Moulding plants with presses of 700 to 1,000 tonnes need large parts taken out the same way every cycle, with nobody reaching into the mould. They need a top-entry Cartesian take-out robot that stands on the fixed platen. It grips the part upright, lifts it clear, carries it over the operator's side, turns it face down and releases it. Plants fit it themselves with a hall crane, and their own maintenance staff keep it running.

We will build 60 a year. It is a middle-priced machine: cost matters, but so does a stopped press. Our shop cuts, bends, welds, machines, paints and assembles. Outside firms supply castings, forgings, extrusions, mouldings, gears, heat treatment, coatings, electronics and motion parts.

The platen offers six M20 holes, in two rows 290 mm apart at 340 mm pitch along the traverse. Existing grippers use four M8 screws at 200 x 70 mm and two 8 mm pins 180 mm apart. They need two vacuum circuits and one double-acting air circuit. The press speaks EUROMAP 12 / SPI. Stops are to category 1. If power or air fails, the arm must keep its height and the gripper its angle.

| Need | Target |
|---|---|
| Strokes: traverse, kick, vertical | 3,000, 1,140, 1,800 mm |
| Payload with gripper | 25 kg, centred 200 mm ahead of the tool face |
| Top speeds, same order | at least 1.8, 1.3, 2.5 m/s |
| Tool centre, lowered | at least 1,000 mm below platen top |
| Tool plate, raised | at least 500 mm above platen top |
| Height over platen, arm raised | at most 3.0 m |
| Arm and wrist thickness in the mould | at most 160 mm |
| Mass | at most 1,200 kg |
| Supply | 200 V three-phase, 2.7 kW; air at 0.49 MPa |
| Hall | up to 40 °C, dust and oil mist |
| Structure's life | 7 million take-outs, one every 30 s |

---

**1. Loads first**

I estimate 30 kg for the arm and wrist, 33 kg for a middle stage, 74 kg for the kick carriage with its drives, and 205 kg for the traverse carriage with its frame. With 25 kg of payload, the kick moves 162 kg and the traverse 367 kg.

- Bending at the riser, carriage at the tip: 367 x 9.81 x 3.1 m = 11.2 kN m.
- Twist in the beam, kick fully out: 162 x 9.81 x 1.675 m + 205 x 9.81 x 0.87 m = 4.4 kN m, with all 205 kg taken at the middle of the kick beams.

**2. A telescoping arm, because of the roof**

A one-piece arm must still reach its upper guide, 1,214 mm over the beam's foot, when it is down. Raised by 1,800 mm and standing on a 360 mm riser, it would reach 3.37 m. That breaks the 3.0 m limit.

So a middle stage moves 900 mm, and a belt round two pulleys on it moves the arm twice as far. The arm's top then reaches 2.62 m, or about 2.7 m with its hose loops.

The riser trades depth for clearance. At 360 mm, the raised tool plate clears the platen by 602 mm and the lowered tool centre reaches 1,148 mm below its top. Without the riser the clearance would be only 242 mm.

**3. A closed, tapered beam**

At the tip, the closed box carries the twist at 4.4 kN m / (2 x 230 x 246 x 6 mm) = 6.5 MPa. With the bottom plate left off, free torsion would put about 220 MPa in the 12 mm deck, taken without its rail pads. The sides are therefore 6 mm S235, closed below and braced by diaphragms. Tapering the depth from 739 to 262 mm saves about 100 kg in the sides.

Two size 35 rails, 290 mm apart, carry the carriage. At rest with the kick fully out, the worst block carries about 8.5 kN. Full traverse acceleration adds about 5.6 kN sideways. The rating is 60.2 kN.

**4. Two kick beams, with the arm between them**

An arm hung 225 mm beside a single beam would twist it with 162 x 9.81 x 0.225 = 360 N m. Between two beams, the load lies near the middle. Each is a 100 x 150 x 4 mm hollow section. At full reach, half the moving weight bends its free length by about 0.6 mm.

**5. Belts clamped at both ends**

A ball screw with a 35 mm core and a 3.9 m span whirls near 640 rpm. At 40 mm lead that is 0.4 m/s, far too slow. Instead, the traverse and kick motors ride with their loads and pull along fixed toothed belts of 8 mm pitch. The lift motor stays on the kick carriage and draws a belt that is clamped to the middle stage. Each works through a 10:1 planetary reducer.

| Axis | Motor, pulley | Rated / peak pull | Reducer at peak | Load moved or held |
|---|---|---|---|---|
| Traverse | 2 kW, 36 teeth | 1.35 / 4.0 kN | 183 of 200 N m | 367 kg at 10.9 m/s² |
| Kick | 1 kW, 30 teeth | 0.81 / 2.0 kN | 76 of 80 N m | 162 kg at 12.3 m/s² |
| Lift | 2.5 kW, 26 teeth | 2.33 / 4.0 kN | 132 of 200 N m | hold 1.40 kN |

The accelerations are the most that the peak pulls give, without the rotors. The lift's holding pull is (33 + 2 x 55) kg x 9.81. Its spring brake holds 10 N m x 10 / 33.1 mm = 3.0 kN, about twice that. At their set tension, the belts load the reducer shafts with 2 x 2,200 N = 4.4 kN of 6.3 kN allowed, and on the kick with 2.2 of 4.0 kN.

**6. A long arm on short guides**

The kick's peak pull would load the arm's guides hard. With all 55 kg taken at the tool, the lower size 30 block sees 55 x 12.3 x (1.74 / 0.158 + 0.5) = 7.8 kN, against 38.7 kN.

Stage and arm are 6063-T6 extrusions. The arm needs closed hose ducts along its 1,636 mm, which can't be milled from solid. The cheeks and shoes round them are machined 6061-T6 plate.

**7. Stops for a run-away**

- Traverse: ½ x 367 x 2² + 4,000 N x 55 mm = 954 J, and about 100 J from rotor and reducer; each absorber takes 1,360 J.
- Kick: ½ x 162 x 1.5² + 2,000 N x 30 mm = 242 J, and about 30 J from rotor and reducer; each absorber takes 310 J.
- Lift: about 530 J downward, estimated with rotor and weight; a pair takes 620 J. The two stand 89.5 mm either side of the centre line, so that the stage isn't tipped sideways.

**8. A wrist with two positions**

The load needs 25 x 9.81 x 0.243 m = 60 N m. A servo flip with the kick's motor and reducer would weigh 7 kg at the arm's end, and hold only 3.18 x 10 x 0.97 = 31 N m continuously. Two air cylinders weigh 3.1 kg.

With 63 mm bore and 20 mm rods, they give 2 x 1,373 N x 42 mm = 115 N m at their weaker end. Upright, they push with 2 x 1,527 N x 52 mm = 159 N m. Acceleration adds to the load, so with full payload the controller must keep lift and kick to 6 m/s² at the tool: 25 x (9.81 + 6) x 0.243 = 96 N m, which leaves 66%. A 50 mm bore would push with 100 N m and leave 4%, too little to hold a part safely. The cylinders lie along the arm, 3.5 mm clear of the side plates, so the wrist is 135 mm thick over its metal. The flip uses 96 of their 100 mm stroke, so adjustable screws on hardened buttons set both angles. Without a part, each upright stop takes 159 N m / (2 x 30 mm) = 2.65 kN. Two M8 screws hold its block by friction with about 2 x 17 kN x 0.15 = 5.1 kN; M6 would give only 2.7 kN.

**9. Controls, cables and hoses**

The control box hangs behind the beam's root. I estimate 53 °C inside in a 40 °C hall, and the amplifiers bear 55 °C. The braking resistors therefore sit outside, on a finned heat sink in a slotted cage.

Three cable chains serve traverse, kick and arm. Hoses run inside the arm to seven tool ports. Kick and lift motor cables unplug in the rear box, so their lengths in the kick chain can be changed alone.

Two-output switches work the "mould area free" relays directly, past all processors. Pilot checks lock the flip without air or current.

**Making**

- Riser, beam and kick frame: laser-cut plate and sawn sections, welded. Rail seats are milled afterwards, so welding distortion doesn't reach the rails.
- Boxes, trays and covers: laser-cut and bent sheet, which needs no forming tools at 60 a year.
- Carriage, cheeks, drive plates and wrist: machined aluminium plate and blocks.
- Idlers, axles and bearing housings: turned.
- Doubling-pulley hangers: milled 42CrMo4, quenched and tempered, because an emergency stop bends them hard.
- Bought: rails, belts, toothed pulleys, reducers, motors, absorbers, cylinders, chains, valves and electrical units.

**Assembly and service**

1. Dowel and bolt the beam to the riser; fit rails, belt, stops, control box and resistor cage.
2. Fit the carriage and its drive, then square and dowel the kick frame.
3. Build stage, arm and wrist on a bench. Press bearings into the idlers there, never onto an axle.
4. Fit the cheeks round the stage, and shim their tie to suit the guides.
5. Lower this unit between the kick beams and fit the kick drive.
6. Fit the rear box and the remaining chains, cables and hoses; tension the belts and set the origins.

Jack screws retension the belts. For transport, a bolt kept on the kick frame locks the kick, and a separate one goes through carriage and deck. Three M16 pads take eye bolts. Let the resistor cage cool before service.

**Check against the brief**

| Target | Verdict |
|---|---|
| Strokes | Met: 3,150 (3,000 working), 1,140, 1,800 mm |
| Payload and its centre | Met by the sums: 159 N m against 60 at rest, and against 96 in motion with lift and kick kept to 6 m/s²; to be tested |
| Speeds | 2.0, 1.5, 3.0 m/s at motor speeds below 5,000 rpm; full-load running to be tested |
| Lowered / raised tool | Met: 1,148 / 602 mm |
| Height | Met: about 2.7 m |
| Thickness in mould | Met as drawn: 141 mm, from the wrist's rear face to the front of the arm's rail; to be worked out again with the checks at the cylinders' ports |
| Mass | About 1.0 t estimated; to be weighed |
| Supply | √3 x 200 V x 7.6 A = 2.6 kVA estimated; to be tested. The flip's sums use air at 0.49 MPa |
| 40 °C hall, dust and oil mist | To be tested; only 2 K in hand, which clogged filter mats may use up. The box's heat with soiled mats has to be worked out, and a stronger fan or a cooler chosen if it passes 55 °C |
| Structure's life | Not shown: fatigue of the welds and extrusions over 7 million take-outs must be worked out, then strains measured in a test |
| Holding on power or air failure | Missed if a flip hose bursts in motion: the other cylinder alone gives 1,527 N x 52 mm = 79 N m, enough for 60 at rest but not for 96. The pilot checks must move from the manifold to the cylinders' ports, with hand vents for the air that they lock in; their room and pilot lines have to be worked out. Otherwise brake and pilot checks hold; to be tested |
| Platen, gripper and its circuits | Met: six M20 holes at 340 x 290 mm; four M8 at 200 x 70 mm and two 8 mm pin holes 180 mm apart; two ejectors and a 5/2 valve |
| Press interface, category 1 stop | Provided; to be tested on a press. At 6 m/s², stopping the arm from 3.0 m/s takes 0.5 s, and reaction time comes on top. The relay's delay is therefore set to 1 s before the contactors open; a full-load stop must show that this is enough |
| Crane lift | Three lifting points; to be tested |
| Cost | Not costed; bought parts and shop hours at 60 a year must be added up before release |

There are three weak spots, and all stay open. The lift's brake holds through the lift belt. If that belt breaks, stage and arm fall with up to (33 x 0.9 + 55 x 1.8) x 9.81 = 1,260 J, twice what the absorbers take. If the doubling belt breaks, the arm can drop up to 935 mm along the stage and meet steel catches with 55 x 9.81 x 0.935 = 504 J. Two M8 screws hold each catch, too few for such a blow, so they need a buffer and a stronger fixing. And after a full-speed, full-load run-away of the lift, the doubling pulleys' bearings and axles must be changed, and that belt and its clamps inspected. Stopped within 50 mm, the arm loads the upper pulley with about 11 kN, while its two 6003 bearings are rated for 6.5 kN at rest: larger bearings and axles are needed.

Against both falls, the stage needs a spring-closed brake that grips the arm's rail when the drives are off or a belt breaks. Through the doubling belt it holds the stage too, so it must bear more than 1.40 kN; its room, supply line and reaction time have to be worked out, and it must be tried with each belt let go.

The model that follows has neither the rail brake nor the checks at the cylinders' ports, nor the stronger catches and doubling pulleys. All hold up release.

design.py (build123d, millimetres) builds the pieces and their assembly, and ends with product, the parts list, where each made piece names the folder of its shop programs. Part 1 of 6:

FILE: design.py
"""Top-entry take-out robot for an injection moulding press: strokes 3000 x 1140 x 1800, payload 25 kg.

x runs along the beam toward its root, y toward the press's clamp, z up. A pair (a, b) is a span from a to b.
"""
import math
from collections import Counter, namedtuple
from functools import cache, wraps
from itertools import product as combinations
from build123d import *

# ---------------------------------------------------------------- axes
TRAVERSE = (0, 3150)                # the working stroke of 3000, and room to teach a point on either side of the mould's middle
KICK = (-470, 670)
LIFT = (-380, 520)                  # the middle stage; the arm goes twice as far
FLIP = (-90, 0)
SPEEDS = (2000, 1500, 1500)         # mm a second, with the motors at 4170, 3750 and 4330 rpm; the rated thrust holds to 3000 rpm
CAR_X, UNIT_Y, WRIST_Z = -3100, 1005, -798      # carriage, tool face and tool plate's lower edge, from the beam foot

# ---------------------------------------------------------------- threads: coarse pitch, clearance hole, cap head, key, counterbore
Thread = namedtuple("Thread", "pitch clear head key bore")
M = {3: Thread(0.5, 3.4, 5.5, 2.5, 6.5), 4: Thread(0.7, 4.5, 7, 3, 8), 5: Thread(0.8, 5.5, 8.5, 4, 10),
     6: Thread(1, 6.6, 10, 5, 11), 8: Thread(1.25, 9, 13, 6, 15), 10: Thread(1.5, 11, 16, 8, 18),
     12: Thread(1.75, 13.5, 18, 10, 20), 16: Thread(2, 17.5, 24, 14, 26), 20: Thread(2.5, 22, 30, 17, 33)}
CLINCH = {4: (5.4, 7.9, 2), 6: (8.7, 11, 4)}        # self-clinching nuts: hole, body, height
SHEET, SHEET_R = 2, 2               # boxes and covers
THICK_SHEET = 3                     # trays, guard and brackets; the bends have this radius too
PLATE, PLATE_R = 6, 10              # beam walls and brackets
BEVEL, HAND_HOLE = 0.4, 60          # breaks the cut edges of large plates and covers, and of their openings from this size
CORNER_R = 3                        # plates' corners that a hand meets

# ---------------------------------------------------------------- profile rails and their blocks, ISO 12090-1
Rail = namedtuple("Rail", "width high waist pitch screw hole head sink top gap block_w block_l steel_l along across thread deep")
RAILS = {20: Rail(20, 17.5, 14.6, 60, 5, 6, 9.5, 8.5, 30, 4.6, 44, 77.5, 50.5, 36, 32, 5, 6),
         25: Rail(23, 22, 16.6, 60, 6, 7, 11, 9, 40, 5.5, 48, 84, 58, 35, 35, 6, 8),
         30: Rail(28, 26, 20.5, 80, 8, 9, 14, 12, 45, 6, 60, 97.4, 70, 40, 40, 8, 10),
         35: Rail(34, 29, 25, 80, 8, 9, 14, 12, 55, 7.5, 70, 138.2, 105.8, 72, 50, 8, 12)}      # long blocks
RAIL_PLAY = 0.15
PAD_BAR, PAD_T = 15, 11.5           # rail pads: the bar, and what is left under the milled seat

# ---------------------------------------------------------------- belts (HTD 8M), idlers, reducers and motors
BELT_PITCH, BELT_BODY, BELT_PLD = 8, 2.6, 0.7
BELT_PRESS = 0.2                    # the belt's tension presses an idler this far into its back
TOOTH_R, GROOVE_R, CHANNEL_R = 2.9, 3, 4
WIDE, NARROW = 50, 30
GRIP_T, GRIP_L, GRIP_TAIL, GRIP_SHIFT = 12, 64, 28, 12
GRIP_INSET = 12                     # screws from the grip's ends
GRIPS = {WIDE: (80, 66, 6), NARROW: (56, 45, 5)}        # width, screw span, thread
BELT_BACK = GRIP_T + BELT_BODY      # over the face that the grips stand on
JACK_L, JACK_W, JACK_H, JACK_SPAN, JACK_GAP = 20, 50, 20, 32, 10
JACK_THREAD = 21                    # the jack screw's depth in the grip, fully drawn
BELT_PULL = {WIDE: 4000, NARROW: 2000}      # N; the amplifiers' torque limits are set to it, and each run is tensioned to 0.55 of it
IDLER_D = 100                       # the least for the back of a steel-cord belt
WHEEL_MARGIN, WHEEL_PLAY = 6, 0.2   # a wheel is this much wider than its belt, and its axle this much longer
Bearing = namedtuple("Bearing", "bore outside width inner")
Axle = namedtuple("Axle", "bearing collar shoulder wheel_bore screw washer")
AXLES = {WIDE: Axle(Bearing(25, 52, 15, 33.6), 40, 32, 46, 12, 5), NARROW: Axle(Bearing(17, 35, 10, 22.8), 30, 22, 30, 10, 2)}
AXLE_STEP, AXLE_COLLAR_L, AXLE_BORE = 5, 3.5, 10.5      # the narrow axle is hollow, the wide one solid with a spigot
SEAT_PRESS = 0.02                   # near N6 in the wheels; shoulders locate the rings
RATIO, EFFICIENCY = 10, 0.97
Gearbox = namedtuple("Gearbox", "d length plate spigot circle screw shaft shaft_l collar key end_screw washer square pilot motor_circle motor_screw torque radial")
BIG = Gearbox(120, 135, 25, 90, 108, 8, 32, 58, 40, (10, 8, 50), 12, 5, 100, 95, 115, 8, 200, 6.3)
SMALL = Gearbox(96, 100, 15, 70, 84, 6, 22, 36, 30, (6, 6, 32), 8, 4, 80, 70, 90, 5, 80, 4)
PILOT_L, PULLEY_HUB, ADAPTER_L, MOTOR_FLANGE, MOTOR_SHAFT = 4, 3, 45, 10, (19, 35)
TRAVERSE_TEETH, KICK_TEETH, LIFT_TEETH, GUIDE_TEETH, RING_TEETH = 36, 30, 26, 28, 24
OVERRUN = 5                         # from the end of a stroke to its shock absorber
Absorber = namedtuple("Absorber", "d stroke length head nut joules")
BIG_ABSORBER, SMALL_ABSORBER = Absorber(45, 50, 120, 29, (55, 9), 1360), Absorber(33, 25, 85, 25, (41, 8), 310)
ABSORBER_PITCH, ABSORBER_HEAD, ABSORBER_NOSE = 1.5, 10, 12      # the body stands out of its post by the nose
ROUND_NUT_D, ROUND_NUT_H = 40, 6.5  # locks the lift's absorbers
BUFFER_D, BUFFER_L, BUFFER_STUD = 40, 40, 16
BEAM_POST_T, BEAM_POST_Y, BEAM_POST_HALF, BEAM_POST_Z = 25, (-55, 11), 32, 52       # about the absorber's axis; its foot stays clear of the belt
POST, POST_H, KICK_POST_Z = 40, 90, 66
LIFTING_PAD, LIFTING_THREAD, LOCK_HOLE = 40, 16, 17     # for eye bolts, and for the bolts that lock traverse and kick in transport

# ---------------------------------------------------------------- riser and beam, from the middle of the foot's underside
FLANGE_T = 25
RISER_H, RISER_BASE, PLATEN_X, PLATEN_Y = 360, (760, 350, 20), 340, 145
COLUMN, COLUMN_WALL, COLUMN_R, COLUMN_X, COLUMN_VENT = 220, 12.5, 19, 140, 170      # hot-finished section to EN 10210, its wall
FOOT, FOOT_BOLT_X, FOOT_BOLT_PITCH = (660, 300), 300, 56
BEAM_Y = 118                        # outer faces of the side plates
DECK_X, DECK_Y, DECK_Z = (-3515, 485), 175, (726.5, 738.5)
PAD_W, PAD_L = 50, (DECK_X[1] - DECK_X[0]) / 2
TIP_Z, TAPER_X = 477, -2720
SIDE_OUTLINE = [(477, DECK_Z[0]), (-3510, DECK_Z[0]), (-3510, 650, 50), (-3362, TIP_Z, 50), (TAPER_X, TIP_Z),
                (-328, 161, 120), (-328, FLANGE_T), (325, FLANGE_T), (340, 260, 200), (477, 480, 200)]
BELLY_Z, HEEL = TIP_Z + PLATE, (265, 160)       # the closing plates lie a little inside the side plates' edges
TIP_PATH = [(-3495, DECK_Z[0]), (-3495, 648), (-3357, BELLY_Z), (TAPER_X, BELLY_Z)]
BELLY_PATH = [(TAPER_X, BELLY_Z), (-HEEL[0], HEEL[1]), (-HEEL[0], FLANGE_T)]
ROOT_PATH = [(HEEL[0], FLANGE_T), HEEL, (465, 484), (465, DECK_Z[0])]
ROOT_RIBS, DEEP_RIB, SHALLOW_RIB, TIP_RIBS = (0,), -1000, -1900, (-2800, -3250)
BEAM_RAIL_X, BEAM_RAIL_Y, BEAM_RAIL_L = -1515, 145, 3960
BEAM_RAIL_Z = DECK_Z[1] + PAD_T
TRAVERSE_BELT_X, TRAVERSE_BELT_L = -3480, 487 * BELT_PITCH
LIFTING_X, LIFTING_Y = (-1350, 440), 64
ZONE_X, ZONE_CAM_Y = (-3080, -1420), (-7, 23)       # the zone switch sees its cam while the arm is outside the press
SPARE_HOLES = [(-150, 220), (10, 220)]                                  # M6 in the rear side, for options
TRAY_X, TRAY_Y, TRAY_Z, TRAY_LIP, TRAY_FLANGE, TRAY_SCREWS = (-3345, -1330), -395, 484, 19, 60, 9
CLAMPS = [(-1123, 645), (-884, 641), (-467, 639), (157, 608)]           # cable saddles on the rear side
SADDLE_ROOM, SADDLE_W, SADDLE_FOOT = (38, 52), 20, 22
FILTER_AT = (-755, 460)
LAMP_AT, LAMP_LEAN, LAMP_D, LAMP_BODY, LAMP_FOOT_T = (-3535, 603), 38, 90, (100, 320), 22
LAMP_BRACKET = [(-3350, 484), (-3350, 562, 8), (-3440, 562, 30), (-3529, 632, 8), (-3561, 607, 8), (-3462, 484, 30)]
GROMMET_AT, GROMMET_HOLE = (-3330, 675), 16
JUNCTION_AT = (-3234, -191)
Chain = namedtuple("Chain", "width high pitch radius")
TRAVERSE_CHAIN, KICK_CHAIN, ARM_CHAIN = Chain(90, 44, 56, 171), Chain(80, 40, 50, 95), Chain(57, 44, 46, 108)
TRAVERSE_CHAIN_Y, TRAVERSE_CHAIN_X, TRAVERSE_CHAIN_RUN = -337, -3213, 32        # centre line, bend, links in the tray

# ---------------------------------------------------------------- control box
BOX_X, BOX_Y, BOX_Z = (440, 735), (-700, -165), (280, 688)
DOOR_X, DOOR_R, DOOR_GAP = 865, 60, 2
BOX_BRACKET_Z, BOX_BRACKET_X, BOX_BRACKET_Y = (450, 680), 320, -330
BOX_BOLT_Y, BOX_BOLT_Z, BOX_FAR_Y = (-215, -305), (475, 655), -655
BOX_BEAM_X, BOX_BEAM_Z = (344, 398), (505, 600)
PILLAR_D, PILLAR_L = 20, 20
FLANGE_W, GASKET_W, GASKET_T = 14, 12, 3                                # the door squeezes the gasket to DOOR_GAP
BACKPLATE_T, BACKPLATE_Y, BACKPLATE_Z = 4, (-678, -184), (352, 670)
BACKPLATE_X = BOX_X[0] + SHEET + PILLAR_L
MAINS_AT, HARNESS_AT, PLUG_AT = (-670, 322), (-461, 316), (-284, 401)
HINGE_Z, HINGE_D, HINGE_L, DOOR_SWING = (327, 640), 12, 30, 186
STRAP_X, STRAP_H = (-34, 30), 100                                       # from the box's edge
EARTH_AT = (-600, 305), (805, 360), (-545, 472), (285, 500)             # on box, door, backplate and beam
EARTH_D, EARTH_L, LUG_T, LUG_REACH, LUG_BARREL = 6, 16, 1, 22, 5.6
FAN_AT, OUTLET_Z, FAN, FAN_SPAN = (684, 610), 350, 92, 82.5
VENT_COVER, VENT_COVER_T = 96, 10
MAIN_SWITCH_AT, MAIN_SWITCH_D, MAIN_SWITCH_SPAN = (590, 330), 40, 48
OPTION_X, OPTION_Z = (490, 570), (310, 590)                             # holes in the rear wall for options, closed by screws
RESISTOR_LEADS_Z = 315              # their gland in the front wall
UPPER_ROW, LOWER_ROW = 565, 410     # the units on the backplate
AMPLIFIER_Y, CONTROLLER_Y, SUPPLY_Y = (-235, -325, -415), -500, -570
CONTACTOR_Y, BREAKER_Y, NOISE_FILTER_Y, BOARD_Y = (-215, -345), -410, -485, -610
BOARD, BOARD_HOLES, STANDOFF_H = (120, 90, 1.6), (110, 80), 10
BOARD_PLUG_X, BOARD_PLUG_Y = (-39, -13, 13, 39), 36
PRESS_PLUG_X = (-30, 27)            # the press's signals, and the contacts that answer them

# ---------------------------------------------------------------- resistor cage on the beam's root end: x across, y up, z off the beam
CAGE_AT, CAGE_W, CAGE_H, CAGE_PLAY = (-60, 548), 182, 312, 0.5
CAGE_STUD_X, CAGE_STUD_Y, CAGE_STUD_L, SHORT_STANDOFF, LONG_STANDOFF = 27.5, (-35, 130), 12, 15, 45
SINK_W, SINK_L, SINK_T = 170, 300, 6
FIN_H, FIN_ROOT, FIN_TIP, FIN_PITCH, FIN_GAPS = 40, 4, 2, 12, 13
SINK_Z = SHORT_STANDOFF + SHEET + LONG_STANDOFF
CAGE_Z = (SHORT_STANDOFF, SINK_Z + SINK_T + LONG_STANDOFF + SHEET)
WALL_RESISTOR_X = 5 * FIN_PITCH     # their screws lie between two fins
CAGE_SLOT_W, CAGE_SLOT_Z, CAGE_INLET_Y, CAGE_GLAND_Z = 8, (27, 106), (-140, -62), 40

# ---------------------------------------------------------------- traverse carriage and rear box, from the carriage's middle
CARRIAGE, CARRIAGE_Z = (670, 570), (843, 873)
FRAME_Z = CARRIAGE_Z[1]
CAR_BLOCK_X = 220
SPACER = (106, 70, CARRIAGE_Z[0] - BEAM_RAIL_Z - RAILS[35].top)
WINDOW_X, WINDOW_Y = 116, (-80, 50)
TRAVERSE_PULLEY_Z, TRAVERSE_PLATE_X, TRAVERSE_WING_X, TRAVERSE_WING_H = 945, 105, 172, 30
WING_SCREW_X, WING_DOWEL_X, TRAVERSE_IDLER_X = (130, 148), 164, 62
SWITCH_X, SWITCH_Y, SWITCH_HANGER_Z, SWITCH_HANGER_W, CABLE_HOLE = 77, 100, 780, 26, 14
TRAVERSE_LOCK = (316, 64)           # with the carriage over the riser
SKIRT_X, SKIRT_PATH = 280, [(282, CARRIAGE_Z[0]), (240, CARRIAGE_Z[0]), (240, 735), (210, 695)]
HOOD_X, HOOD_Y, HOOD_T, HOOD_PLAY = 300, (-430, 180), 1.5, 0.5
HOOD_SEAM, HOOD_CREASE, HOOD_TOP, HOOD_APRON, HOOD_LAP = 1046, 1237, 1330, 985, 22
HOOD_IN_X, HOOD_IN_Y = 52, 65       # how far the top stands in
HOOD_NOTCH_Z, LEDGE = 1066, (4, 15, 400)
REAR_FLOOR_Y, REAR_OPENING = -245, ((110, 190), (-400, -300))
VENT_X, VENT_Z, VENT_PITCH, VENT_D = 68, 930, 25, 12
MANIFOLD_X, EJECTOR_X, VALVE_Z = -200, (-130, -95), 965
REAR_BOARD_AT, INTERLOCK_STRIP_AT = (243, -355), (135, 110)
SHELF_X, SHELF_Y, MOTOR_COUPLER_X, MOTOR_COUPLER_Y = (183, 267), (-347, -200), (205, 245), (-285, -325)

# ---------------------------------------------------------------- kick frame, from the carriage's middle
TUBE_X, TUBE_H, TUBE_WALL, TUBE_R, TUBE_Y = (175, 275), 150, 4, 8, (-240, 1988)
TUBE_TOP = FRAME_Z + TUBE_H
CROSS_Y = (185, 285)
LUG, LUG_SPAN, FRONT_LUG_Y, REAR_LUG_Y = (55, 80, FLANGE_T), 44, 235, -195
KICK_RAIL_X, KICK_RAIL_Y, KICK_RAIL_L, KICK_PAD_W = 197, 1080, 1560, 30
KICK_RAIL_Z = TUBE_TOP + PAD_T
NOSE_PLATE_T, NOSE_TOP, FAIRING_Y, FAIRING_Z = 4, 1066, 290, 881
NOSE_PATH = [(TUBE_Y[1] + NOSE_PLATE_T, FRAME_Z), (2104, FRAME_Z), (2145, 985), (2140, NOSE_TOP), (TUBE_Y[1] + NOSE_PLATE_T, NOSE_TOP)]
BUMPER, BUMPER_AT, BUMPER_SPAN = (55, 140, 6), (237, 1872), 80
KICK_TRAY_X, KICK_TRAY_Y, KICK_TRAY_LIP = 400, (1080, 1960), 40
KICK_INLETS, KICK_PORTS, PORT_D = (923, 973), [(930, 915), (990, 915)], 50      # hoses and cables enter and leave the root beam here
CAP_WINDOW = ((-32, 32), (898, 998))
KICK_CHAIN_X, KICK_CHAIN_Y, KICK_CHAIN_RUN, KICK_CHAIN_TOP = 345, 1550, 9, 9
KICK_BELT_X, KICK_BELT_Y, KICK_BELT_L, BELT_PAD_T = 246, 1920, 211 * BELT_PITCH, 12
KICK_BELT_Z = TUBE_TOP + BELT_PAD_T
KICK_STOP_X, KICK_LOCK = -250, (-245, 60)
NOSE_LIFTING_AT, BOLT_PARK = (-205, 1950), (360, 950)

# ---------------------------------------------------------------- kick carriage, from the tool face
STAGE_X = 82                        # faces of the stage that carry its rails
CHEEK_X = (STAGE_X + RAILS[20].top, STAGE_X + RAILS[20].top + 20)
CHEEK_Y, CHEEK_Z = (-136, 150), (880, 1215)
SHOE_Y, SHOE_Z = (-202, 150), (KICK_RAIL_Z + RAILS[25].top, KICK_RAIL_Z + RAILS[25].top + 30)
SHOE_X = (CHEEK_X[1], KICK_BELT_X + AXLE_STEP + (NARROW + WHEEL_MARGIN) / 2)
IDLER_NOTCH, AXLE_NOTCH, KICK_IDLER_Y = (225, (-164, 64)), (212, (-125, 25)), 60
SHOE_SCREW_Y = (-60, 30, 75, 120)
KICK_BLOCK_Y = (-160, 100)
KICK_PULLEY, KICK_PLATE_Y, KICK_PLATE_Z, KICK_PLATE_SCREW_Y = (-50, 1190), (-201, 101), 1062, (-192, -174, 74, 92)
LIFT_BLOCK_Y, LIFT_BLOCK_Z = -10, (940, 1175)
LIFT_PULLEY, LIFT_GUIDE, LIFT_IDLER_Z = (216, 1265), (234, 1070), (988, 1108)
LIFT_PLATE_X = AXLE_STEP + (WIDE + WHEEL_MARGIN) / 2
LIFT_POSTS, LIFT_POST_D = [(130, 1048), (195, 985), (130, 1195), (245, 1160)], 25
TIE_Y, TIE_Z, TIE_SHIM = (108, 150), (888, 908), 0.5
REAR_TIE_X, REAR_TIE_T = 190, 16
GUARD_X, GUARD_Y, GUARD_TOP = 135, -136, 1400
COVER_X, COVER_FLARE, COVER_Y, COVER_Z, COVER_R = 66, (110, 1130, 1240), (152, 280), (886, 1336), 23
SWITCH_D, SWITCH_PITCH, SWITCH_L, SWITCH_GAP, FLAG_T, FLAG_H, FLAG_L = 12, 1, 60, 2, 1.5, 12, 40
LIFT_SWITCH, KICK_SWITCH = (-58, 1045), (-245, 0)
STOP_BAR, STOP_BAR_Y, STOP_BAR_Z = 45, SHOE_SCREW_Y[2], (916, 1214)     # inside each cheek, with a shock absorber in each end
STOP_BAR_X = CHEEK_X[0] - STOP_BAR / 2
STOP_BAR_SCREW_Z, STOP_BAR_DOWEL_Z, STOP_BAR_SINK = (1035, 1115), (1015, 1065), 11

# ---------------------------------------------------------------- middle stage and lower arm, from the tool face
STAGE_Z, STAGE_BOX_X, STAGE_BOX_Y, STAGE_REAR_Y = (342, 1648), 65, (25, 75), -68
STAGE_MID = sum(STAGE_Z) / 2
STAGE_BACK_WALL, STAGE_FRONT_WALL, STAGE_WALL, STAGE_FLANK, STAGE_BOSS = 7, 9, 4.5, 6, 13
STAGE_RAIL_L, END_PLATE_T = 1296, 15
STAGE_SEAT, SEAT_STOCK = (22, 1), 0.5       # width and depth of the rails' seats; the extrusions' stock on the seats that are milled flush
STAGE_SIDE = STAGE_X + STAGE_SEAT[1]
CORNER_BOSS = 16                    # in the box's front corners, for the screws beside the end plates' ears
STAGE_END_SCREWS, STAGE_EYE = [(73, -59), (70, 34), (STAGE_BOX_X - CORNER_BOSS / 2, STAGE_BOX_Y[1] - CORNER_BOSS / 2)], (36, 50)
EAR_X, EAR_Y = 104, (50, 92)        # the end plates meet the lift's absorbers with these
FOOT_BUFFER, HEAD_BUFFER, END_PLATE_X, WING_HALF = (122, 45), (122, 36), STAGE_X + 4, 23
BUFFER_OVERRUN = STAGE_Z[1] + LIFT[0] - BUFFER_L - CHEEK_Z[1]
FOOT_STOP_Z = STAGE_Z[0] + BUFFER_L + LIFT[1] + BUFFER_OVERRUN
LIFT_BELT_L = 158 * BELT_PITCH
LIFT_BELT_Z = STAGE_Z[1] - JACK_GAP - GRIP_TAIL - LIFT_BELT_L
ARM_X, ARM_STEM_X, ARM_Y, ARM_WING_Y, ARM_Z = 58, 35, (-90, -20), -72, (-421, 1215)
CELL_X, CELL_Y, DUCT_X, DUCT_Y = 27, (-73, -30), (31, 54), (-68, -24)
ARM_REAR_WALL, ARM_NICHE_X = 8, 18
ARM_RAIL_Z, ARM_BLOCK_Z = (-70, 1175), (530, 688)
CATCH_OVERRUN = OVERRUN + SMALL_ABSORBER.stroke + 5
ARM_CATCH = ((-15, 15), (ARM_Y[1], 20), (ARM_RAIL_Z[1], ARM_Z[1]))      # it meets the stage's catch only past the absorbers' stroke
STAGE_CATCH = ((-30, 30), (10, STAGE_BOX_Y[0]), (740, ARM_RAIL_Z[1] + LIFT[0] - CATCH_OVERRUN))
ANCHOR_T, ANCHOR_Y, ANCHOR_L, ANCHOR_SCREW_Z = 15, -133, 120, (-50, -35, 35, 50)
ARM_SLOT, ARM_SLOT_AT = (90, 26), (-46, WRIST_Z + 520)
STRIP_W, STRIP_T, STRIP_Z = 34, 3, (-30, 1060)
STRIKER_X, STRIKER_Z, STRIKER_LEG = (4, 78), (WRIST_Z + 524, WRIST_Z + 552), 18
HANGER, HANGER_SCREWS, HANGER_SHIFT = (24, 13, (-46, 80)), (44, 66), 6
RING_TOP, RING_SPAN, RING_CLAMP_Z = 1577, 141 * BELT_PITCH, (946, sum(SHOE_Z) / 2)     # clamps on the arm and on the cheek
ARM_CHAIN_Y, ARM_CHAIN_Z, ARM_CHAIN_LEGS = -166.5, 519, (16, 12)
CHAIN_END, CHAIN_STUD = (22.5, 58), (42, 30, 10)       # end links, from the last pin; studs: place, span, length

# ---------------------------------------------------------------- wrist, from the lower edge of the tool face
TOP_X, TOP_Y, TOP_Z = 125, (-135, -5), (357, ARM_Z[0] - WRIST_Z)
SIDE_X, SIDE_Y, SIDE_Z, SIDE_CHAMFER = (82, 97), (-107, -23), 39, 16
WIRE_HOLE, WIRE_HOLE_D = (-47, 140), 18
FLIP_PIN, ROD_PIN, CYLINDER_PIN = (-43, 64), (-95, 20), (-95, 338)
TOOL_X, TOOL_T, TOOL_H = 115, 16, 100
TOOL_CORNERS, TOOL_PATTERN, TOOL_LOCATORS = (200, 70), [(90, 50), (140, 30)], 180
BRACKET_X, BRACKET_TAIL, BRACKET_H, BRACKET_HUB = 34, -110, 30, 20
HOUSING_D, HOUSING_T, HOUSING_CIRCLE, HOUSING_SPIGOT, FLIP_SHAFT_D = 48, 10, 38, (26, 4), 20
BUSH_BORE, BUSH_D, BUSH_L, BUSH_FLANGE = 16, 18, 12, (24, 1)
CYLINDER_X, CYLINDER_SQUARE, CYLINDER_Z, BORE, STROKE, ROD_D = 41, 75, (163, 313), 63, 100, 20
PISTON_Z, ROD_Z, SPARE_STROKE = (182, 198), 50, 2      # the flip leaves this much of the stroke at each end, so the stops set its angles
CLEVIS_W, CLEVIS_L, CLEVIS_R, CLEVIS_PIN_D, ROD_PIN_D = 26, 36, 14, 12, 10
STOP, STOP_SPAN, UPRIGHT_STOP, FLAT_STOP = (48, 20), 28, (-34.5, 94), (-83, 55.5)
REST_HEAD, REST_SHANK = (10, 5), (6, 8)     # the hardened buttons that the stop screws meet
PLUG_H, PLUG_PLAY, PLUG_LEAD = 70, 0.2, 1
KEEPER_Y, KEEPER_H = -133, 28
DARK_COUPLERS, PALE_COUPLERS, INLET_X = (-14, -31, -48), (-68, -86, -104, -122), -108
DARK_ELBOW, PALE_ELBOW, AIR_BAR = (26, 30), (17, 20), 4.9      # stand-off and length
HOSE_HOLE, HOSE_HOLE_D = (68, -32), 20
TERMINALS_AT, TERMINALS_L = (-72, 261), 98


# ================================================================ frames and features
UP, DOWN, ROOT, TIP, FRONT, REAR = (Vector(v) for v in [(0, 0, 1), (0, 0, -1), (1, 0, 0), (-1, 0, 0), (0, 1, 0), (0, -1, 0)])
ON = (Align.CENTER, Align.CENTER, Align.MIN)
CUT, BOTH, HERE, PAIR = Mode.SUBTRACT, (1, -1), [Location()], [Location(), Rot(0, 0, 180)]
BEAM = Pos(0, 0, -WRIST_Z)
CAR = BEAM * Pos(CAR_X, 0, 0)
UNIT = CAR * Pos(0, UNIT_Y, 0)
WRIST = UNIT * Pos(0, 0, WRIST_Z)


def at(origin, z=UP, x=None):
    return Location(Plane(origin, x_dir=x, z_dir=z))


def about(half):
    return (-half, half)


def mid(span):
    return (span[0] + span[1]) / 2


def size(span):
    return span[1] - span[0]


def grid(xs, ys, zs):
    return list(combinations(*[v if isinstance(v, (tuple, list)) else [v] for v in (xs, ys, zs)]))


def spread(span, count):
    return [span[0] + i * size(span) / (count - 1) for i in range(count)]


def polar(r, angle):
    return Vector(r * math.cos(math.radians(angle)), r * math.sin(math.radians(angle)))


def point(axis, w, u, v):
    """w along the axis; u, v across it: (y, z), (x, z) or (x, y)."""
    return Vector({"X": (w, u, v), "Y": (u, w, v), "Z": (u, v, w)}[axis])


def across(axis, w):
    return {"X": Plane.YZ.offset(w), "Y": Plane.XZ.offset(-w), "Z": Plane.XY.offset(w)}[axis]


def block(x, y, z, mode=Mode.ADD):
    with Locations((mid(x), mid(y), mid(z))):
        Box(abs(size(x)), abs(size(y)), abs(size(z)), mode=mode)


def rod(axis, span, d, centres=((0, 0),), mode=Mode.ADD):
    with Locations(*[at(point(axis, mid(span), *c), point(axis, 1, 0, 0)) for c in centres]):
        Cylinder(d / 2, abs(size(span)), mode=mode)


def prism(axis, span, corners, mode=Mode.ADD):
    """An outline of corners (u, v) or (u, v, radius), extruded along the axis."""
    with BuildSketch(across(axis, span[0])) as outline:
        Polygon(*[c[:2] for c in corners], align=None)
        for u, v, *radius in corners:
            if radius and radius[0]:
                fillet(outline.vertices().sort_by_distance((u, v, 0))[0], radius[0])
    extrude(outline.sketch, size(span), dir=point(axis, 1, 0, 0), mode=mode)


def rounded(u, v, r=0):
    return [(u[0], v[0], r), (u[1], v[0], r), (u[1], v[1], r), (u[0], v[1], r)]


def symmetric(half):
    return half + [(-c[0], *c[1:]) for c in reversed(half)]


def slots(axis, span, length, width, centres, angle=0):
    with BuildSketch(across(axis, span[0])) as outline:
        with Locations(*centres):
            SlotOverall(length, width, rotation=angle)
    extrude(outline.sketch, size(span), dir=point(axis, 1, 0, 0), mode=CUT)


def hexagon(flats, z, mode=Mode.ADD):
    with BuildSketch(Plane.XY.offset(z[0])) as outline:
        RegularPolygon(flats / 2, 6, major_radius=False)
    extrude(outline.sketch, size(z), mode=mode)


def turned(profile):
    """A profile of (diameter, z), revolved about z."""
    with BuildSketch(Plane.XZ) as section:
        Polygon(*[(d / 2, z) for d, z in profile], align=None)
    revolve(section.sketch, Axis.Z)


def folded(axis, span, path, t=SHEET, r=SHEET_R):
    """Sheet, bent about lines along the axis. The path follows one face, with the metal on its left.
    span: the sheet's extent along the axis, or a list with one extent for each point of the path."""
    spans = span if isinstance(span, list) else [span] * len(path)
    points = [Vector(p) for p in path]
    ways = [(b - a).normalized() for a, b in zip(points, points[1:])]
    turns = [0] + [math.degrees(math.atan2(a.cross(b).Z, a.dot(b))) for a, b in zip(ways, ways[1:])] + [0]
    radii = [r + t if turn > 0 else -r for turn in turns]
    setbacks = [radius * math.tan(math.radians(turn / 2)) for radius, turn in zip(radii, turns)]

    def face(*corners):
        return Face(Wire.make_polygon([point(axis, w, p.X, p.Y) for w, p in corners]))

    for i, way in enumerate(ways):
        left = Vector(-way.Y, way.X)
        a, b = points[i] + way * setbacks[i], points[i + 1] - way * setbacks[i + 1]
        (a0, a1), (b0, b1) = spans[i], spans[i + 1]
        extrude(face((a0, a), (a1, a), (b1, b), (b0, b)), t, dir=point(axis, 0, left.X, left.Y))
        if turns[i + 1]:
            centre = b + left * radii[i + 1]
            hinge = point(axis, 0, 1, 0).cross(point(axis, 0, 0, 1)) * math.copysign(1, turns[i + 1])
            revolve(face((b0, b), (b1, b), (b1, b + left * t), (b0, b + left * t)),
                    Axis(point(axis, 0, centre.X, centre.Y), hinge), abs(turns[i + 1]))


def cut_edges(sheet, t, free, hole):
    """Each flat or bend of a sheet's two faces, with its edges along the outline and the large openings."""
    skin = [face for face in sheet.faces() if all(abs(edge.length - t) > 0.001 for edge in face.edges())]
    uses = Counter(edge for face in skin for edge in face.edges())

    def rim(face):
        wires = [face.outer_wire(), *[wire for wire in face.inner_wires() if wire.length > math.pi * hole - 0.001]]
        return [edge for wire in wires for edge in wire.edges() if uses[edge] == 1 and free[0] <= round(edge.center().Z, 3) <= free[1]]
    return [(face, edges) for face in skin if (edges := rim(face))]


class Screws:
    """Like screws: thread, length, the thickness that they clamp, the way their heads face, and the heads' seats.
    sink: how deep the seat lies in a counterbore. Thread lock (medium) is left off with lock nuts, in plastic, on the door and at earth lugs."""

    def __init__(self, d, length, grip, way, seats, kind="Screw", sink=0, thread_lock=True):
        self.d, self.length, self.grip, self.kind, self.sink, self.thread_lock = d, length, grip, kind, sink, thread_lock
        self.name = f"{kind} M{d}x{length}" + ", thread lock" * thread_lock
        self.places = [at(seat, way) for seat in seats]

    def on(self, *frames):
        """The same pattern, repeated in each frame."""
        copies = Screws(self.d, self.length, self.grip, UP, [], self.kind, self.sink, self.thread_lock)
        copies.places = [frame * place for frame in frames for place in self.places]
        return copies

    def inside(self, frame):
        return self.on(frame.inverse())

    def bore(self, d, span):
        with Locations(*self.places):
            rod("Z", span, d, mode=CUT)

    def clear(self):
        self.bore(M[self.d].clear, (-self.grip, 0))
        if self.sink:
            self.bore(M[self.d].bore, (0, self.sink))

    def clinch(self):
        """The holes for self-clinching nuts."""
        self.bore(CLINCH[self.d][0], (-self.grip, 0))

    def tap(self, through=0):
        """Tapped two pitches past the screw's tip and drilled two more, or through a wall."""
        pitch = M[self.d].pitch
        end = self.grip + through if through else math.ceil(self.length + 2 * pitch)
        self.bore(self.d, (-end, -self.grip))
        if not through:
            self.bore(round(self.d - pitch, 1), (-end - math.ceil(2 * pitch), -end))

    def threads(self, deep):
        return [thread(False, self.d, (p * Pos(0, 0, -self.grip)).position, (p * Pos(0, 0, -self.grip - deep)).position)
                for p in self.places]

    def nuts(self):
        return [p * at((0, 0, -self.grip), DOWN) for p in self.places]


class Dowels:
    """Like dowel pins across a joint, reamed with both parts in place. z points from the part that they are pressed into
    toward the other; deep: how far they reach into the first."""

    def __init__(self, d, length, deep, way, points):
        self.d, self.length, self.deep, self.name = d, length, deep, f"Dowel {d}x{length}"
        self.places = [at(p, way) for p in points]

    def on(self, frame):
        """The same pins in another frame."""
        copies = Dowels(self.d, self.length, self.deep, UP, [])
        copies.places = [frame * place for place in self.places]
        return copies

    def ream(self, first=0, second=0):
        """first, second: the thickness of a part that the hole goes right through."""
        with Locations(*self.places):
            rod("Z", (-(first or self.deep + 2), second or self.length - self.deep + 2), self.d, mode=CUT)


def xyz(v):
    return [round(c, 3) for c in Vector(v)]


def thread(male, d, start, end, pitch=None):
    return {"male": male, "d": d, "pitch": pitch or M[d].pitch, "from": xyz(start), "to": xyz(end)}


PIECES = {}
STEEL, THIN_STEEL, C45, CR_MO, STAINLESS = "mild steel S235", "steel DC01", "steel C45", "alloy steel 42CrMo4", "stainless steel 304"
ALLOY, PROFILE = "aluminium 6061-T6", "aluminium 6063-T6"
CREAM, ANODISED, ZINC, BLACKENED, BLACK = "#e4decb paint", "aluminium", "zinc steel", "blackened steel", "black plastic"


def title(make):
    return make.__name__.removeprefix("make_").replace("_", " ").capitalize()


def made(material, finish, **more):
    """Enters a piece that the shop makes in the parts list."""
    def enter(make):
        PIECES[title(make)] = {"folder": make.__name__.removeprefix("make_"), "material": material, "finish": finish, **more}
        return cache(make)
    return enter


def bevelled(t, free=about(math.inf), hole=HAND_HOLE):
    """Breaks the cut edges of a sheet piece on both faces, before it is welded and coated.
    free: the heights that the edges' middles lie between; the others stay square for a weld. hole: the smallest opening that is bevelled."""
    def enter(blank):
        @wraps(blank)
        def make():
            with BuildPart() as sheet:
                add(blank())
                flats = [edge for face, edges in cut_edges(sheet.part, t, free, hole) if face.geom_type == GeomType.PLANE for edge in edges]
                chamfer(flats, BEVEL)       # it runs on round the bends
            return sheet.part
        make.blank, make.rim = blank, (free, hole)
        return make
    return enter


def bought(what, material=None, finish=None, grams=None, **more):
    """Enters a bought piece in the parts list."""
    def enter(make):
        entry = {"bought": what, "material": material, "finish": finish, "grams": grams, **more}
        PIECES[title(make)] = {key: value for key, value in entry.items() if value is not None}
        return cache(make)
    return enter


# ================================================================ guides, belts and drives: where they lie
def rail_screws(rail_size, length, screw_length):
    rail = RAILS[rail_size]
    count = int(length - 20) // rail.pitch + 1
    grip = rail.high - rail.sink
    return Screws(rail.screw, screw_length, grip, UP, grid(spread(about((count - 1) * rail.pitch / 2), count), 0, grip))


def block_screws(rail_size, length, grip, sink=0):
    rail = RAILS[rail_size]
    return Screws(rail.thread, length, grip, UP, grid(about(rail.along / 2), about(rail.across / 2), rail.top + grip), sink=sink)


def pulley_r(teeth):
    return round(teeth * BELT_PITCH / math.tau - BELT_PLD, 1)


def grip_screws(width, length):
    """Through cap and grip."""
    _, span, d = GRIPS[width]
    return Screws(d, length, BELT_BACK + PLATE, UP, grid((GRIP_INSET, GRIP_L - GRIP_INSET), about(span / 2), BELT_BACK + PLATE))


class Belt:
    """An open belt between a fixed grip and a grip that a jack screw draws; x along it, z off its base.
    anchor: the thickness of what the jack screw pulls against."""

    def __init__(self, place, length, width, anchor=JACK_L, jack_screw=45):
        self.place, self.length, self.width = place, length, width
        self.drawn = place * Pos(length - GRIP_L, 0, 0)
        self.caps = [p * Pos(0, 0, BELT_BACK) for p in (place, self.drawn)]
        self.jack = place * Pos(length + GRIP_TAIL + JACK_GAP, 0, 0)
        self.grip_screws = grip_screws(width, 30).on(place, self.drawn)
        self.jack_screws = Screws(6, 30, JACK_H, UP, grid(JACK_L / 2, about(JACK_SPAN / 2), JACK_H)).on(self.jack)
        self.tensioner = Screws(6, jack_screw, anchor + JACK_GAP, ROOT, [(anchor, 0, BELT_BACK / 2)], thread_lock=False).on(self.jack)


def jack_nuts(jack):
    """Lock nuts on what a jack screw draws."""
    return [place * Pos(0, 0, -jack.grip) for place in jack.places]


def wheel_l(width):
    return width + WHEEL_MARGIN


def axle_end(width):
    return AXLE_STEP + wheel_l(width) + WHEEL_PLAY


# A wide axle is held by a screw at each end, a narrow one by a screw right through it.
WIDE_AXLE_SCREW = Screws(12, 25, AXLES[WIDE].washer, UP, [(0, 0, axle_end(WIDE) + AXLES[WIDE].washer)])
WIDE_SPIGOT_SCREW = Screws(12, 25, AXLES[WIDE].washer + 1, DOWN, [(0, 0, -BIG.plate - AXLES[WIDE].washer)])


def narrow_axle_screw(length):
    grip = axle_end(NARROW) + AXLES[NARROW].washer
    return Screws(10, length, grip, UP, [(0, 0, grip)])


class Wheels:
    """Wheels on two ball bearings and a fixed axle each; z along the axle, from the face that it stands on."""

    def __init__(self, places, width, screw):
        length, bearing = wheel_l(width), AXLES[width].bearing.width
        self.axles = places
        self.wheels, self.spacers, self.bearings, self.washers = (
            [p * Pos(0, 0, AXLE_STEP + z) for p in places] for z in (0, bearing, length - bearing, length + WHEEL_PLAY))
        self.screws = screw.on(*places)


def reducer_screws(box):
    grip = box.plate - box.screw - 1
    return Screws(box.screw, 5 * (box.screw - 2), grip, UP, [polar(box.circle / 2, a) + UP * grip for a in range(45, 360, 90)], sink=box.screw + 1)


def motor_screws(box):
    seats = [polar(box.motor_circle / 2, a) + DOWN * (box.length + MOTOR_FLANGE) for a in range(45, 360, 90)]
    return Screws(box.motor_screw, 25, MOTOR_FLANGE, DOWN, seats)


class Drive:
    """A gear motor whose pulley draws a belt up between two idlers; a toothed guide wheel may hold the loop open.
    The origin is on the pulley's axis, in the drive plate's face; z toward the belt, x along the belt."""

    def __init__(self, place, box, teeth, width, idlers, guides=()):
        self.place, self.box, self.teeth, self.width, self.centres = place, box, teeth, width, idlers
        self.idlers = Wheels([place * Pos(*centre) for centre in (*idlers, *guides)], width, WIDE_AXLE_SCREW if width == WIDE else narrow_axle_screw(60))
        self.spigot_screws = WIDE_SPIGOT_SCREW.on(*self.idlers.axles)
        self.spigot_washers = [axle * at((0, 0, -box.plate), DOWN) for axle in self.idlers.axles]
        self.reducer = place * Pos(0, 0, -box.plate)
        self.motor = self.reducer * Pos(0, 0, -box.length)
        self.pulley = place * Pos(0, 0, AXLE_STEP)
        self.key = self.pulley * Pos(box.shaft / 2, 0, box.shaft_l / 2)
        self.washer = self.pulley * Pos(0, 0, wheel_l(width) + PULLEY_HUB)
        self.reducer_screws = reducer_screws(box).on(self.reducer)
        self.motor_screws = motor_screws(box).on(self.reducer)
        self.end_screw = Screws(box.end_screw, 25 if box is BIG else 20, box.washer, UP, [(0, 0, box.washer)]).on(self.washer)
        # The loop's wheels in turn, with the radius of the belt's toothed face; it is negative where the teeth mesh.
        first, last = ((Vector(centre), IDLER_D / 2 + BELT_BODY) for centre in idlers)
        self.toothed = [(Vector(centre), GUIDE_TEETH) for centre in guides] + [(Vector(), teeth)]
        self.loop = [first, *[(centre, -pulley_r(count)) for centre, count in self.toothed], last]
        self.headings = [0, *[math.degrees(math.atan2((b - a).Y, (b - a).X) - math.asin((rb - ra) / (b - a).length))
                              for (a, ra), (b, rb) in zip(self.loop, self.loop[1:])], 0]

    def extra_belt(self):
        """What the loop takes beyond the straight run, to the whole tooth below: the belt's tension stretches it."""
        runs = sum(math.sqrt((b - a).length ** 2 - (rb - ra) ** 2) for (a, ra), (b, rb) in zip(self.loop, self.loop[1:]))
        wraps = sum((r - BELT_PLD) * math.radians(h1 - h0) for (_, r), h0, h1 in zip(self.loop, self.headings, self.headings[1:]))
        return math.floor((runs + wraps - abs(self.centres[1][0] - self.centres[0][0])) / BELT_PITCH) * BELT_PITCH

    def seats(self):
        """The holes of its drive plate."""
        with Locations(self.reducer):
            rod("Z", (0, self.box.plate), self.box.spigot, mode=CUT)
        self.reducer_screws.clear()
        if self.width == WIDE:
            with Locations(*self.idlers.axles):
                rod("Z", (-self.box.plate, 0), AXLES[WIDE].bearing.bore, mode=CUT)
        else:
            self.idlers.screws.tap(self.box.plate)


IDLER_H = BELT_BACK + IDLER_D / 2 - BELT_PRESS
TRAVERSE_PLATE_Y = (-LIFT_PLATE_X - BIG.plate, -LIFT_PLATE_X)

TRAVERSE_DRIVE = Drive(at((0, TRAVERSE_PLATE_Y[1], TRAVERSE_PULLEY_Z), FRONT, TIP), BIG, TRAVERSE_TEETH, WIDE,
                       [(x, DECK_Z[1] + IDLER_H - TRAVERSE_PULLEY_Z) for x in about(TRAVERSE_IDLER_X)])
KICK_DRIVE = Drive(at((SHOE_X[1], *KICK_PULLEY), TIP, REAR), SMALL, KICK_TEETH, NARROW,
                   [(y, KICK_BELT_Z + IDLER_H - KICK_PULLEY[1]) for y in about(KICK_IDLER_Y)])
LIFT_DRIVE = Drive(at((LIFT_PLATE_X, *LIFT_PULLEY), TIP, UP), BIG, LIFT_TEETH, WIDE,
                   [(z - LIFT_PULLEY[1], STAGE_BOX_Y[1] + IDLER_H - LIFT_PULLEY[0]) for z in LIFT_IDLER_Z],
                   [(LIFT_GUIDE[1] - LIFT_PULLEY[1], LIFT_GUIDE[0] - LIFT_PULLEY[0])])
TRAVERSE_BELT = Belt(at((TRAVERSE_BELT_X, 0, DECK_Z[1]), UP, ROOT), TRAVERSE_BELT_L, WIDE)
KICK_BELT = Belt(at((KICK_BELT_X, KICK_BELT_Y, KICK_BELT_Z), UP, REAR), KICK_BELT_L, NARROW)
LIFT_BELT = Belt(at((0, STAGE_BOX_Y[1], LIFT_BELT_Z), FRONT, UP), LIFT_BELT_L, WIDE, END_PLATE_T, 40)      # drawn from the head plate
BELT_PADS = [KICK_BELT.place * Pos(GRIP_L, 0, 0) * Rot(0, 0, 180), KICK_BELT.drawn]

BEAM_RAILS = [Pos(BEAM_RAIL_X, y, BEAM_RAIL_Z) for y in about(BEAM_RAIL_Y)]
KICK_RAILS = [at((x, KICK_RAIL_Y, KICK_RAIL_Z), UP, FRONT) for x in about(KICK_RAIL_X)]
STAGE_RAILS = [at((s * STAGE_X, LIFT_BLOCK_Y, STAGE_MID), ROOT * s, UP) for s in BOTH]
ARM_RAIL = at((0, ARM_Y[1], mid(ARM_RAIL_Z)), FRONT, UP)
CAR_BLOCKS = [Pos(p) for p in grid(about(CAR_BLOCK_X), about(BEAM_RAIL_Y), BEAM_RAIL_Z)]
KICK_BLOCKS = [at(p, UP, FRONT) for p in grid(about(KICK_RAIL_X), KICK_BLOCK_Y, KICK_RAIL_Z)]
LIFT_BLOCKS = [at((s * STAGE_X, LIFT_BLOCK_Y, z), ROOT * s, UP) for s in BOTH for z in LIFT_BLOCK_Z]
ARM_BLOCKS = [at((0, ARM_Y[1], z), FRONT, UP) for z in ARM_BLOCK_Z]
BEAM_RAIL_SCREWS = rail_screws(35, BEAM_RAIL_L, 35)
KICK_RAIL_SCREWS = rail_screws(25, KICK_RAIL_L, 20)
STAGE_RAIL_SCREWS = rail_screws(20, STAGE_RAIL_L, 20).on(*STAGE_RAILS)
ARM_RAIL_SCREWS = rail_screws(30, size(ARM_RAIL_Z), 25).on(ARM_RAIL)
CAR_BLOCK_SCREWS = block_screws(35, 70, 59, sink=9).on(*CAR_BLOCKS)
KICK_BLOCK_SCREWS = block_screws(25, 30, 23, sink=7).on(*KICK_BLOCKS)
LIFT_BLOCK_SCREWS = block_screws(20, 20, 15, sink=5).on(*LIFT_BLOCKS)
ARM_BLOCK_SCREWS = block_screws(30, 16, STAGE_BACK_WALL, sink=size(STAGE_BOX_Y) - STAGE_BACK_WALL).on(*ARM_BLOCKS)

# The doubling belt runs round two pulleys behind the stage: one run is clamped to the arm, the other to the root cheek.
RING_X = mid((ARM_STEM_X, CHEEK_X[0]))
HANGERS = [at((RING_X, STAGE_REAR_Y, z), REAR, way) for z, way in [(RING_TOP, DOWN), (RING_TOP - RING_SPAN, UP)]]
RING_WHEELS = Wheels([hanger * Pos(0, 0, HANGER[1]) for hanger in HANGERS], NARROW, narrow_axle_screw(55))
RING_Y = STAGE_REAR_Y - HANGER[1] - AXLE_STEP - (NARROW + WHEEL_MARGIN) / 2
RING_GRIPS = [at((x + s * (BELT_BACK + PLATE), RING_Y, z - GRIP_L / 2), TIP * s, UP)
              for x, s, z in zip((ARM_STEM_X, CHEEK_X[0]), BOTH, RING_CLAMP_Z)]
# The arm's clamp stands half on the arm and half on a steel anchor that is set flush with it.
ARM_CLAMP_SCREWS = grip_screws(NARROW, 30).on(RING_GRIPS[0] * at((0, 0, BELT_BACK + PLATE), DOWN, ROOT))
ANCHOR_SCREWS = Screws(6, 55, ARM_Y[0] - ANCHOR_Y, REAR, grid(ARM_STEM_X - ANCHOR_T / 2, ANCHOR_Y, [RING_CLAMP_Z[0] + z for z in ANCHOR_SCREW_Z]))
ARM_CATCH_SCREWS = Screws(8, 30, ARM_Y[1] - CELL_Y[1], REAR, grid(0, CELL_Y[1], [mid(ARM_CATCH[2]) + z for z in about(9)]), sink=CELL_Y[1] - ARM_Y[0])
STAGE_CATCH_SCREWS = Screws(8, 20, STAGE_BACK_WALL, FRONT, grid(about(RAILS[30].across / 2), STAGE_BOX_Y[0] + STAGE_BACK_WALL, mid(STAGE_CATCH[2])),
                            sink=size(STAGE_BOX_Y) - STAGE_BACK_WALL)
CHEEK_CLAMP_BOLTS = Screws(5, 45, size(CHEEK_X) + PLATE + BELT_BACK, ROOT, grid(
    CHEEK_X[1], [RING_Y + y for y in about(GRIPS[NARROW][1] / 2)], [RING_CLAMP_Z[1] + z for z in about(GRIP_L / 2 - GRIP_INSET)]))
HANGER_BOLTS = Screws(6, 25, HANGER[1], UP, grid(HANGER_SCREWS, 0, HANGER[1])).on(*HANGERS)
HANGER_JACK = Screws(6, 55, END_PLATE_T + STAGE_Z[1] - RING_TOP + HANGER[2][0], UP,
                     [(RING_X, STAGE_REAR_Y - HANGER[1] / 2, STAGE_Z[1] + END_PLATE_T)], thread_lock=False)

# Shock absorbers: the origin is where the axis leaves the post, and z points at the carriage.
def absorber_reach(absorber):
    return OVERRUN + ABSORBER_HEAD + absorber.stroke + ABSORBER_NOSE


BEAM_ABSORBERS = [at((CAR_X + end + s * (TRAVERSE_PLATE_X + absorber_reach(BIG_ABSORBER)), mid(TRAVERSE_PLATE_Y), DECK_Z[1] + BEAM_POST_Z), TIP * s, FRONT)
                  for end, s in zip(TRAVERSE, (-1, 1))]
KICK_ABSORBERS = [at((KICK_STOP_X, UNIT_Y + end + y + s * absorber_reach(SMALL_ABSORBER), TUBE_TOP + KICK_POST_Z), REAR * s, UP)
                  for end, y, s in zip(KICK, SHOE_Y, (-1, 1))]
BEAM_POSTS = [Pos((place * Pos(0, 0, -BEAM_POST_T / 2)).position) for place in BEAM_ABSORBERS]
KICK_POSTS = [Pos((place * Pos(0, 0, -POST / 2)).position) for place in KICK_ABSORBERS]
# Each of the stage's end plates meets two absorbers, one on either side of its centre line; a buffer in the root cheek's edge backs them up.
STOP_BARS = [at((s * STOP_BAR_X, STOP_BAR_Y, 0), UP, ROOT * s) for s in BOTH]       # x points at the cheek
LIFT_ABSORBERS = [[bar * at((0, 0, z + end + s * absorber_reach(SMALL_ABSORBER)), DOWN * s) for z, end, s in zip(STAGE_Z, reversed(LIFT), BOTH)] for bar in STOP_BARS]
STOP_BAR_ENDS = [at((0, 0, z), DOWN * s) for z, s in zip(STOP_BAR_Z, BOTH)]
STOP_BAR_THREAD = SMALL_ABSORBER.length - ABSORBER_NOSE + 2 * ABSORBER_PITCH
STOP_BAR_SCREWS = Screws(10, 50, STOP_BAR - STOP_BAR_SINK, TIP, grid(STOP_BAR_SINK - STOP_BAR / 2, 0, STOP_BAR_SCREW_Z), sink=STOP_BAR_SINK)
STOP_BAR_DOWELS = Dowels(10, 60, 18, TIP, grid(STOP_BAR / 2, 0, STOP_BAR_DOWEL_Z))
LIFT_BUFFERS = [at((*FOOT_BUFFER, FOOT_STOP_Z), DOWN), at((*HEAD_BUFFER, CHEEK_Z[1]))]
BUFFER_STUDS = Screws(8, BUFFER_STUD, 0, UP, [(0, 0, 0)]).on(*LIFT_BUFFERS)
DECK_PADS = [Pos(x, LIFTING_Y, DECK_Z[1]) for x in LIFTING_X]
PARKING_PAD = Pos(-TUBE_X[1] - SHEET - LIFTING_PAD / 2, *BOLT_PARK)     # it keeps the kick's lock bolt while the robot works
LOCK_PAD = Pos(KICK_LOCK[0], UNIT_Y + KICK[1] + KICK_LOCK[1], TUBE_TOP)     # that bolt screws into it through the tip shoe, with the kick at the nose
PARKED_BOLT = Screws(LIFTING_THREAD, 70, 35, DOWN, [(0, 0, -35)], thread_lock=False).on(PARKING_PAD)
# Proximity switches; the origin is the sensing face, which looks along -z. The traverse has one for each end, and the zone switch.
*TRAVERSE_SWITCHES, ZONE_SWITCH = (at((s * SWITCH_X, y, DECK_Z[1] + FLAG_H + SWITCH_GAP), UP, ROOT * s) for s, y in [(-1, -SWITCH_Y), (1, -SWITCH_Y), (1, SWITCH_Y)])
HUNG_SWITCHES = [*TRAVERSE_SWITCHES, ZONE_SWITCH]
SWITCH_HANGERS = [switch * Pos(0, 0, SWITCH_HANGER_Z - switch.position.Z) for switch in HUNG_SWITCHES]
SWITCH_HANGER_H = CARRIAGE_Z[0] - SWITCH_HANGER_Z
SWITCH_HANGER_SCREWS = Screws(5, 12, SHEET, DOWN, grid((-50, -32), 0, SWITCH_HANGER_H - SHEET), "Button screw")
KICK_SWITCH_AT = Pos(*KICK_SWITCH, TUBE_TOP + FLAG_H + SWITCH_GAP)
LIFT_SWITCH_AT = at((-STAGE_SIDE - FLAG_H - SWITCH_GAP, *LIFT_SWITCH), TIP)
TRAVERSE_FLAGS = [Pos(CAR_X + end + switch.position.X, -SWITCH_Y, DECK_Z[1]) for end, switch in zip(TRAVERSE, TRAVERSE_SWITCHES)]
ZONE_CAM = at((mid(ZONE_X), SWITCH_Y, DECK_Z[1]), UP, TIP)
KICK_FLAG = at((KICK_SWITCH[0], UNIT_Y + KICK[0] + KICK_SWITCH[1], TUBE_TOP), UP, REAR)
LIFT_FLAG = at((-STAGE_SIDE, LIFT_SWITCH[0], LIFT_SWITCH[1] - LIFT[1]), TIP, UP)
FLAG_SCREWS = Screws(4, 8, FLAG_T, UP, grid(about(FLAG_L / 2 - 8), 17, FLAG_T), "Button screw")
ZONE_SCREWS = Screws(4, 20, FLAG_H, UP, grid(spread(about(size(ZONE_X) / 2 - 30), 5), ZONE_CAM_Y[1] - 6, FLAG_H), "Button screw")


# Cable chains: the origin is the centre of the bend, which bulges toward -x; the runs leave toward +x; z is across the links.
def chain_screws(chain, links, side, sheet):
    return Screws(5, 16, sheet, FRONT * side, grid((links - 0.5) * chain.pitch, side * (chain.radius + chain.high / 2 + sheet),
                                                   about(chain.width / 2 - 5)), "Button screw", thread_lock=False)


TRAVERSE_CHAIN_AT = at((TRAVERSE_CHAIN_X, TRAVERSE_CHAIN_Y, TRAY_Z + THICK_SHEET + TRAVERSE_CHAIN.high / 2 + TRAVERSE_CHAIN.radius), REAR, ROOT)
TRAVERSE_BEND_AT = Pos(-CAR_X, 0, 0) * TRAVERSE_CHAIN_AT
KICK_CHAIN_AT = at((KICK_CHAIN_X, KICK_CHAIN_Y, SHOE_Z[1] - KICK_CHAIN.high / 2 - KICK_CHAIN.radius), TIP, REAR)
KICK_TRAY_Z = SHOE_Z[1] - KICK_CHAIN.high - 2 * KICK_CHAIN.radius - THICK_SHEET
KICK_BEND_AT = Pos(0, -UNIT_Y, 0) * KICK_CHAIN_AT
ARM_CHAIN_AT = at((0, ARM_CHAIN_Y, ARM_CHAIN_Z), REAR, UP)
ARM_CHAIN_ENDS = [ARM_CHAIN_AT * Pos(links * ARM_CHAIN.pitch, y) for links, y in zip(ARM_CHAIN_LEGS, about(ARM_CHAIN.radius))]
CHAIN_END_Y = -ARM_CHAIN.high / 2 - SHEET
CHAIN_STUDS = Screws(5, CHAIN_STUD[2], THICK_SHEET, FRONT, grid(CHAIN_STUD[0], CHAIN_END_Y, about(CHAIN_STUD[1] / 2)))
TRAVERSE_RUN_SCREWS, TRAVERSE_BEND_SCREWS = chain_screws(TRAVERSE_CHAIN, TRAVERSE_CHAIN_RUN, -1, THICK_SHEET), chain_screws(TRAVERSE_CHAIN, 1, 1, SHEET)
KICK_RUN_SCREWS, KICK_BEND_SCREWS = chain_screws(KICK_CHAIN, KICK_CHAIN_RUN, -1, THICK_SHEET), chain_screws(KICK_CHAIN, KICK_CHAIN_TOP, 1, SHEET)

# ================================================================ screws of the riser, beam and control box
BUTTON = "Button screw"
PLATEN_BOLTS = Screws(20, 55, RISER_BASE[2], UP, grid((-PLATEN_X, 0, PLATEN_X), about(PLATEN_Y), RISER_BASE[2] - RISER_H), "Platen bolt")
FOOT_BOLTS = Screws(16, 50, FLANGE_T, DOWN, grid(about(FOOT_BOLT_X), spread(about(1.5 * FOOT_BOLT_PITCH), 4), -FLANGE_T))
FOOT_DOWELS = Dowels(12, 40, 24, UP, grid(about(FOOT_BOLT_X), 0, 0))
TRAY_BOLTS = Screws(6, 10, THICK_SHEET, REAR, grid(spread((TRAY_X[0] + 40, TRAY_X[1] - 40), TRAY_SCREWS), -BEAM_Y - THICK_SHEET, TRAY_Z + 40))
JUNCTION_SCREWS = Screws(4, 12, 4 + THICK_SHEET, DOWN, grid([JUNCTION_AT[0] + x for x in about(58)], JUNCTION_AT[1], TRAY_Z - 4), thread_lock=False)
SADDLES = [at((x, -BEAM_Y, z), REAR, ROOT) for x, z in CLAMPS]
SADDLE_SCREWS = Screws(5, 8, SHEET, UP, grid(0, about(SADDLE_ROOM[1] / 2 + SADDLE_FOOT - 7), SHEET), BUTTON)
FILTER = at((FILTER_AT[0], -BEAM_Y, FILTER_AT[1]), REAR, ROOT)
FILTER_SCREWS = Screws(6, 10, 4, UP, grid(about(32), 0, 4))
LAMP = at((LAMP_AT[0], -BEAM_Y - PLATE - LAMP_FOOT_T / 2, LAMP_AT[1]), UP, ROOT) * Rot(0, -LAMP_LEAN, 0)
LAMP_SCREWS = Screws(6, 30, LAMP_FOOT_T, REAR, grid(0, -LAMP_FOOT_T / 2, (0, -36)), thread_lock=False)       # thread lock would crack the lamp's foot
LAMP_BRACKET_SCREWS = Screws(6, 12, PLATE, REAR, grid(-3366, -BEAM_Y - PLATE, (520, 548)))
BOX_BEAM_BOLTS = Screws(10, 20, PLATE, REAR, grid(BOX_BEAM_X, -BEAM_Y - PLATE, BOX_BEAM_Z))
BOX_BOLTS = Screws(8, 16, PLATE + SHEET, TIP, grid(BOX_X[0] - PLATE, BOX_BOLT_Y, BOX_BOLT_Z))
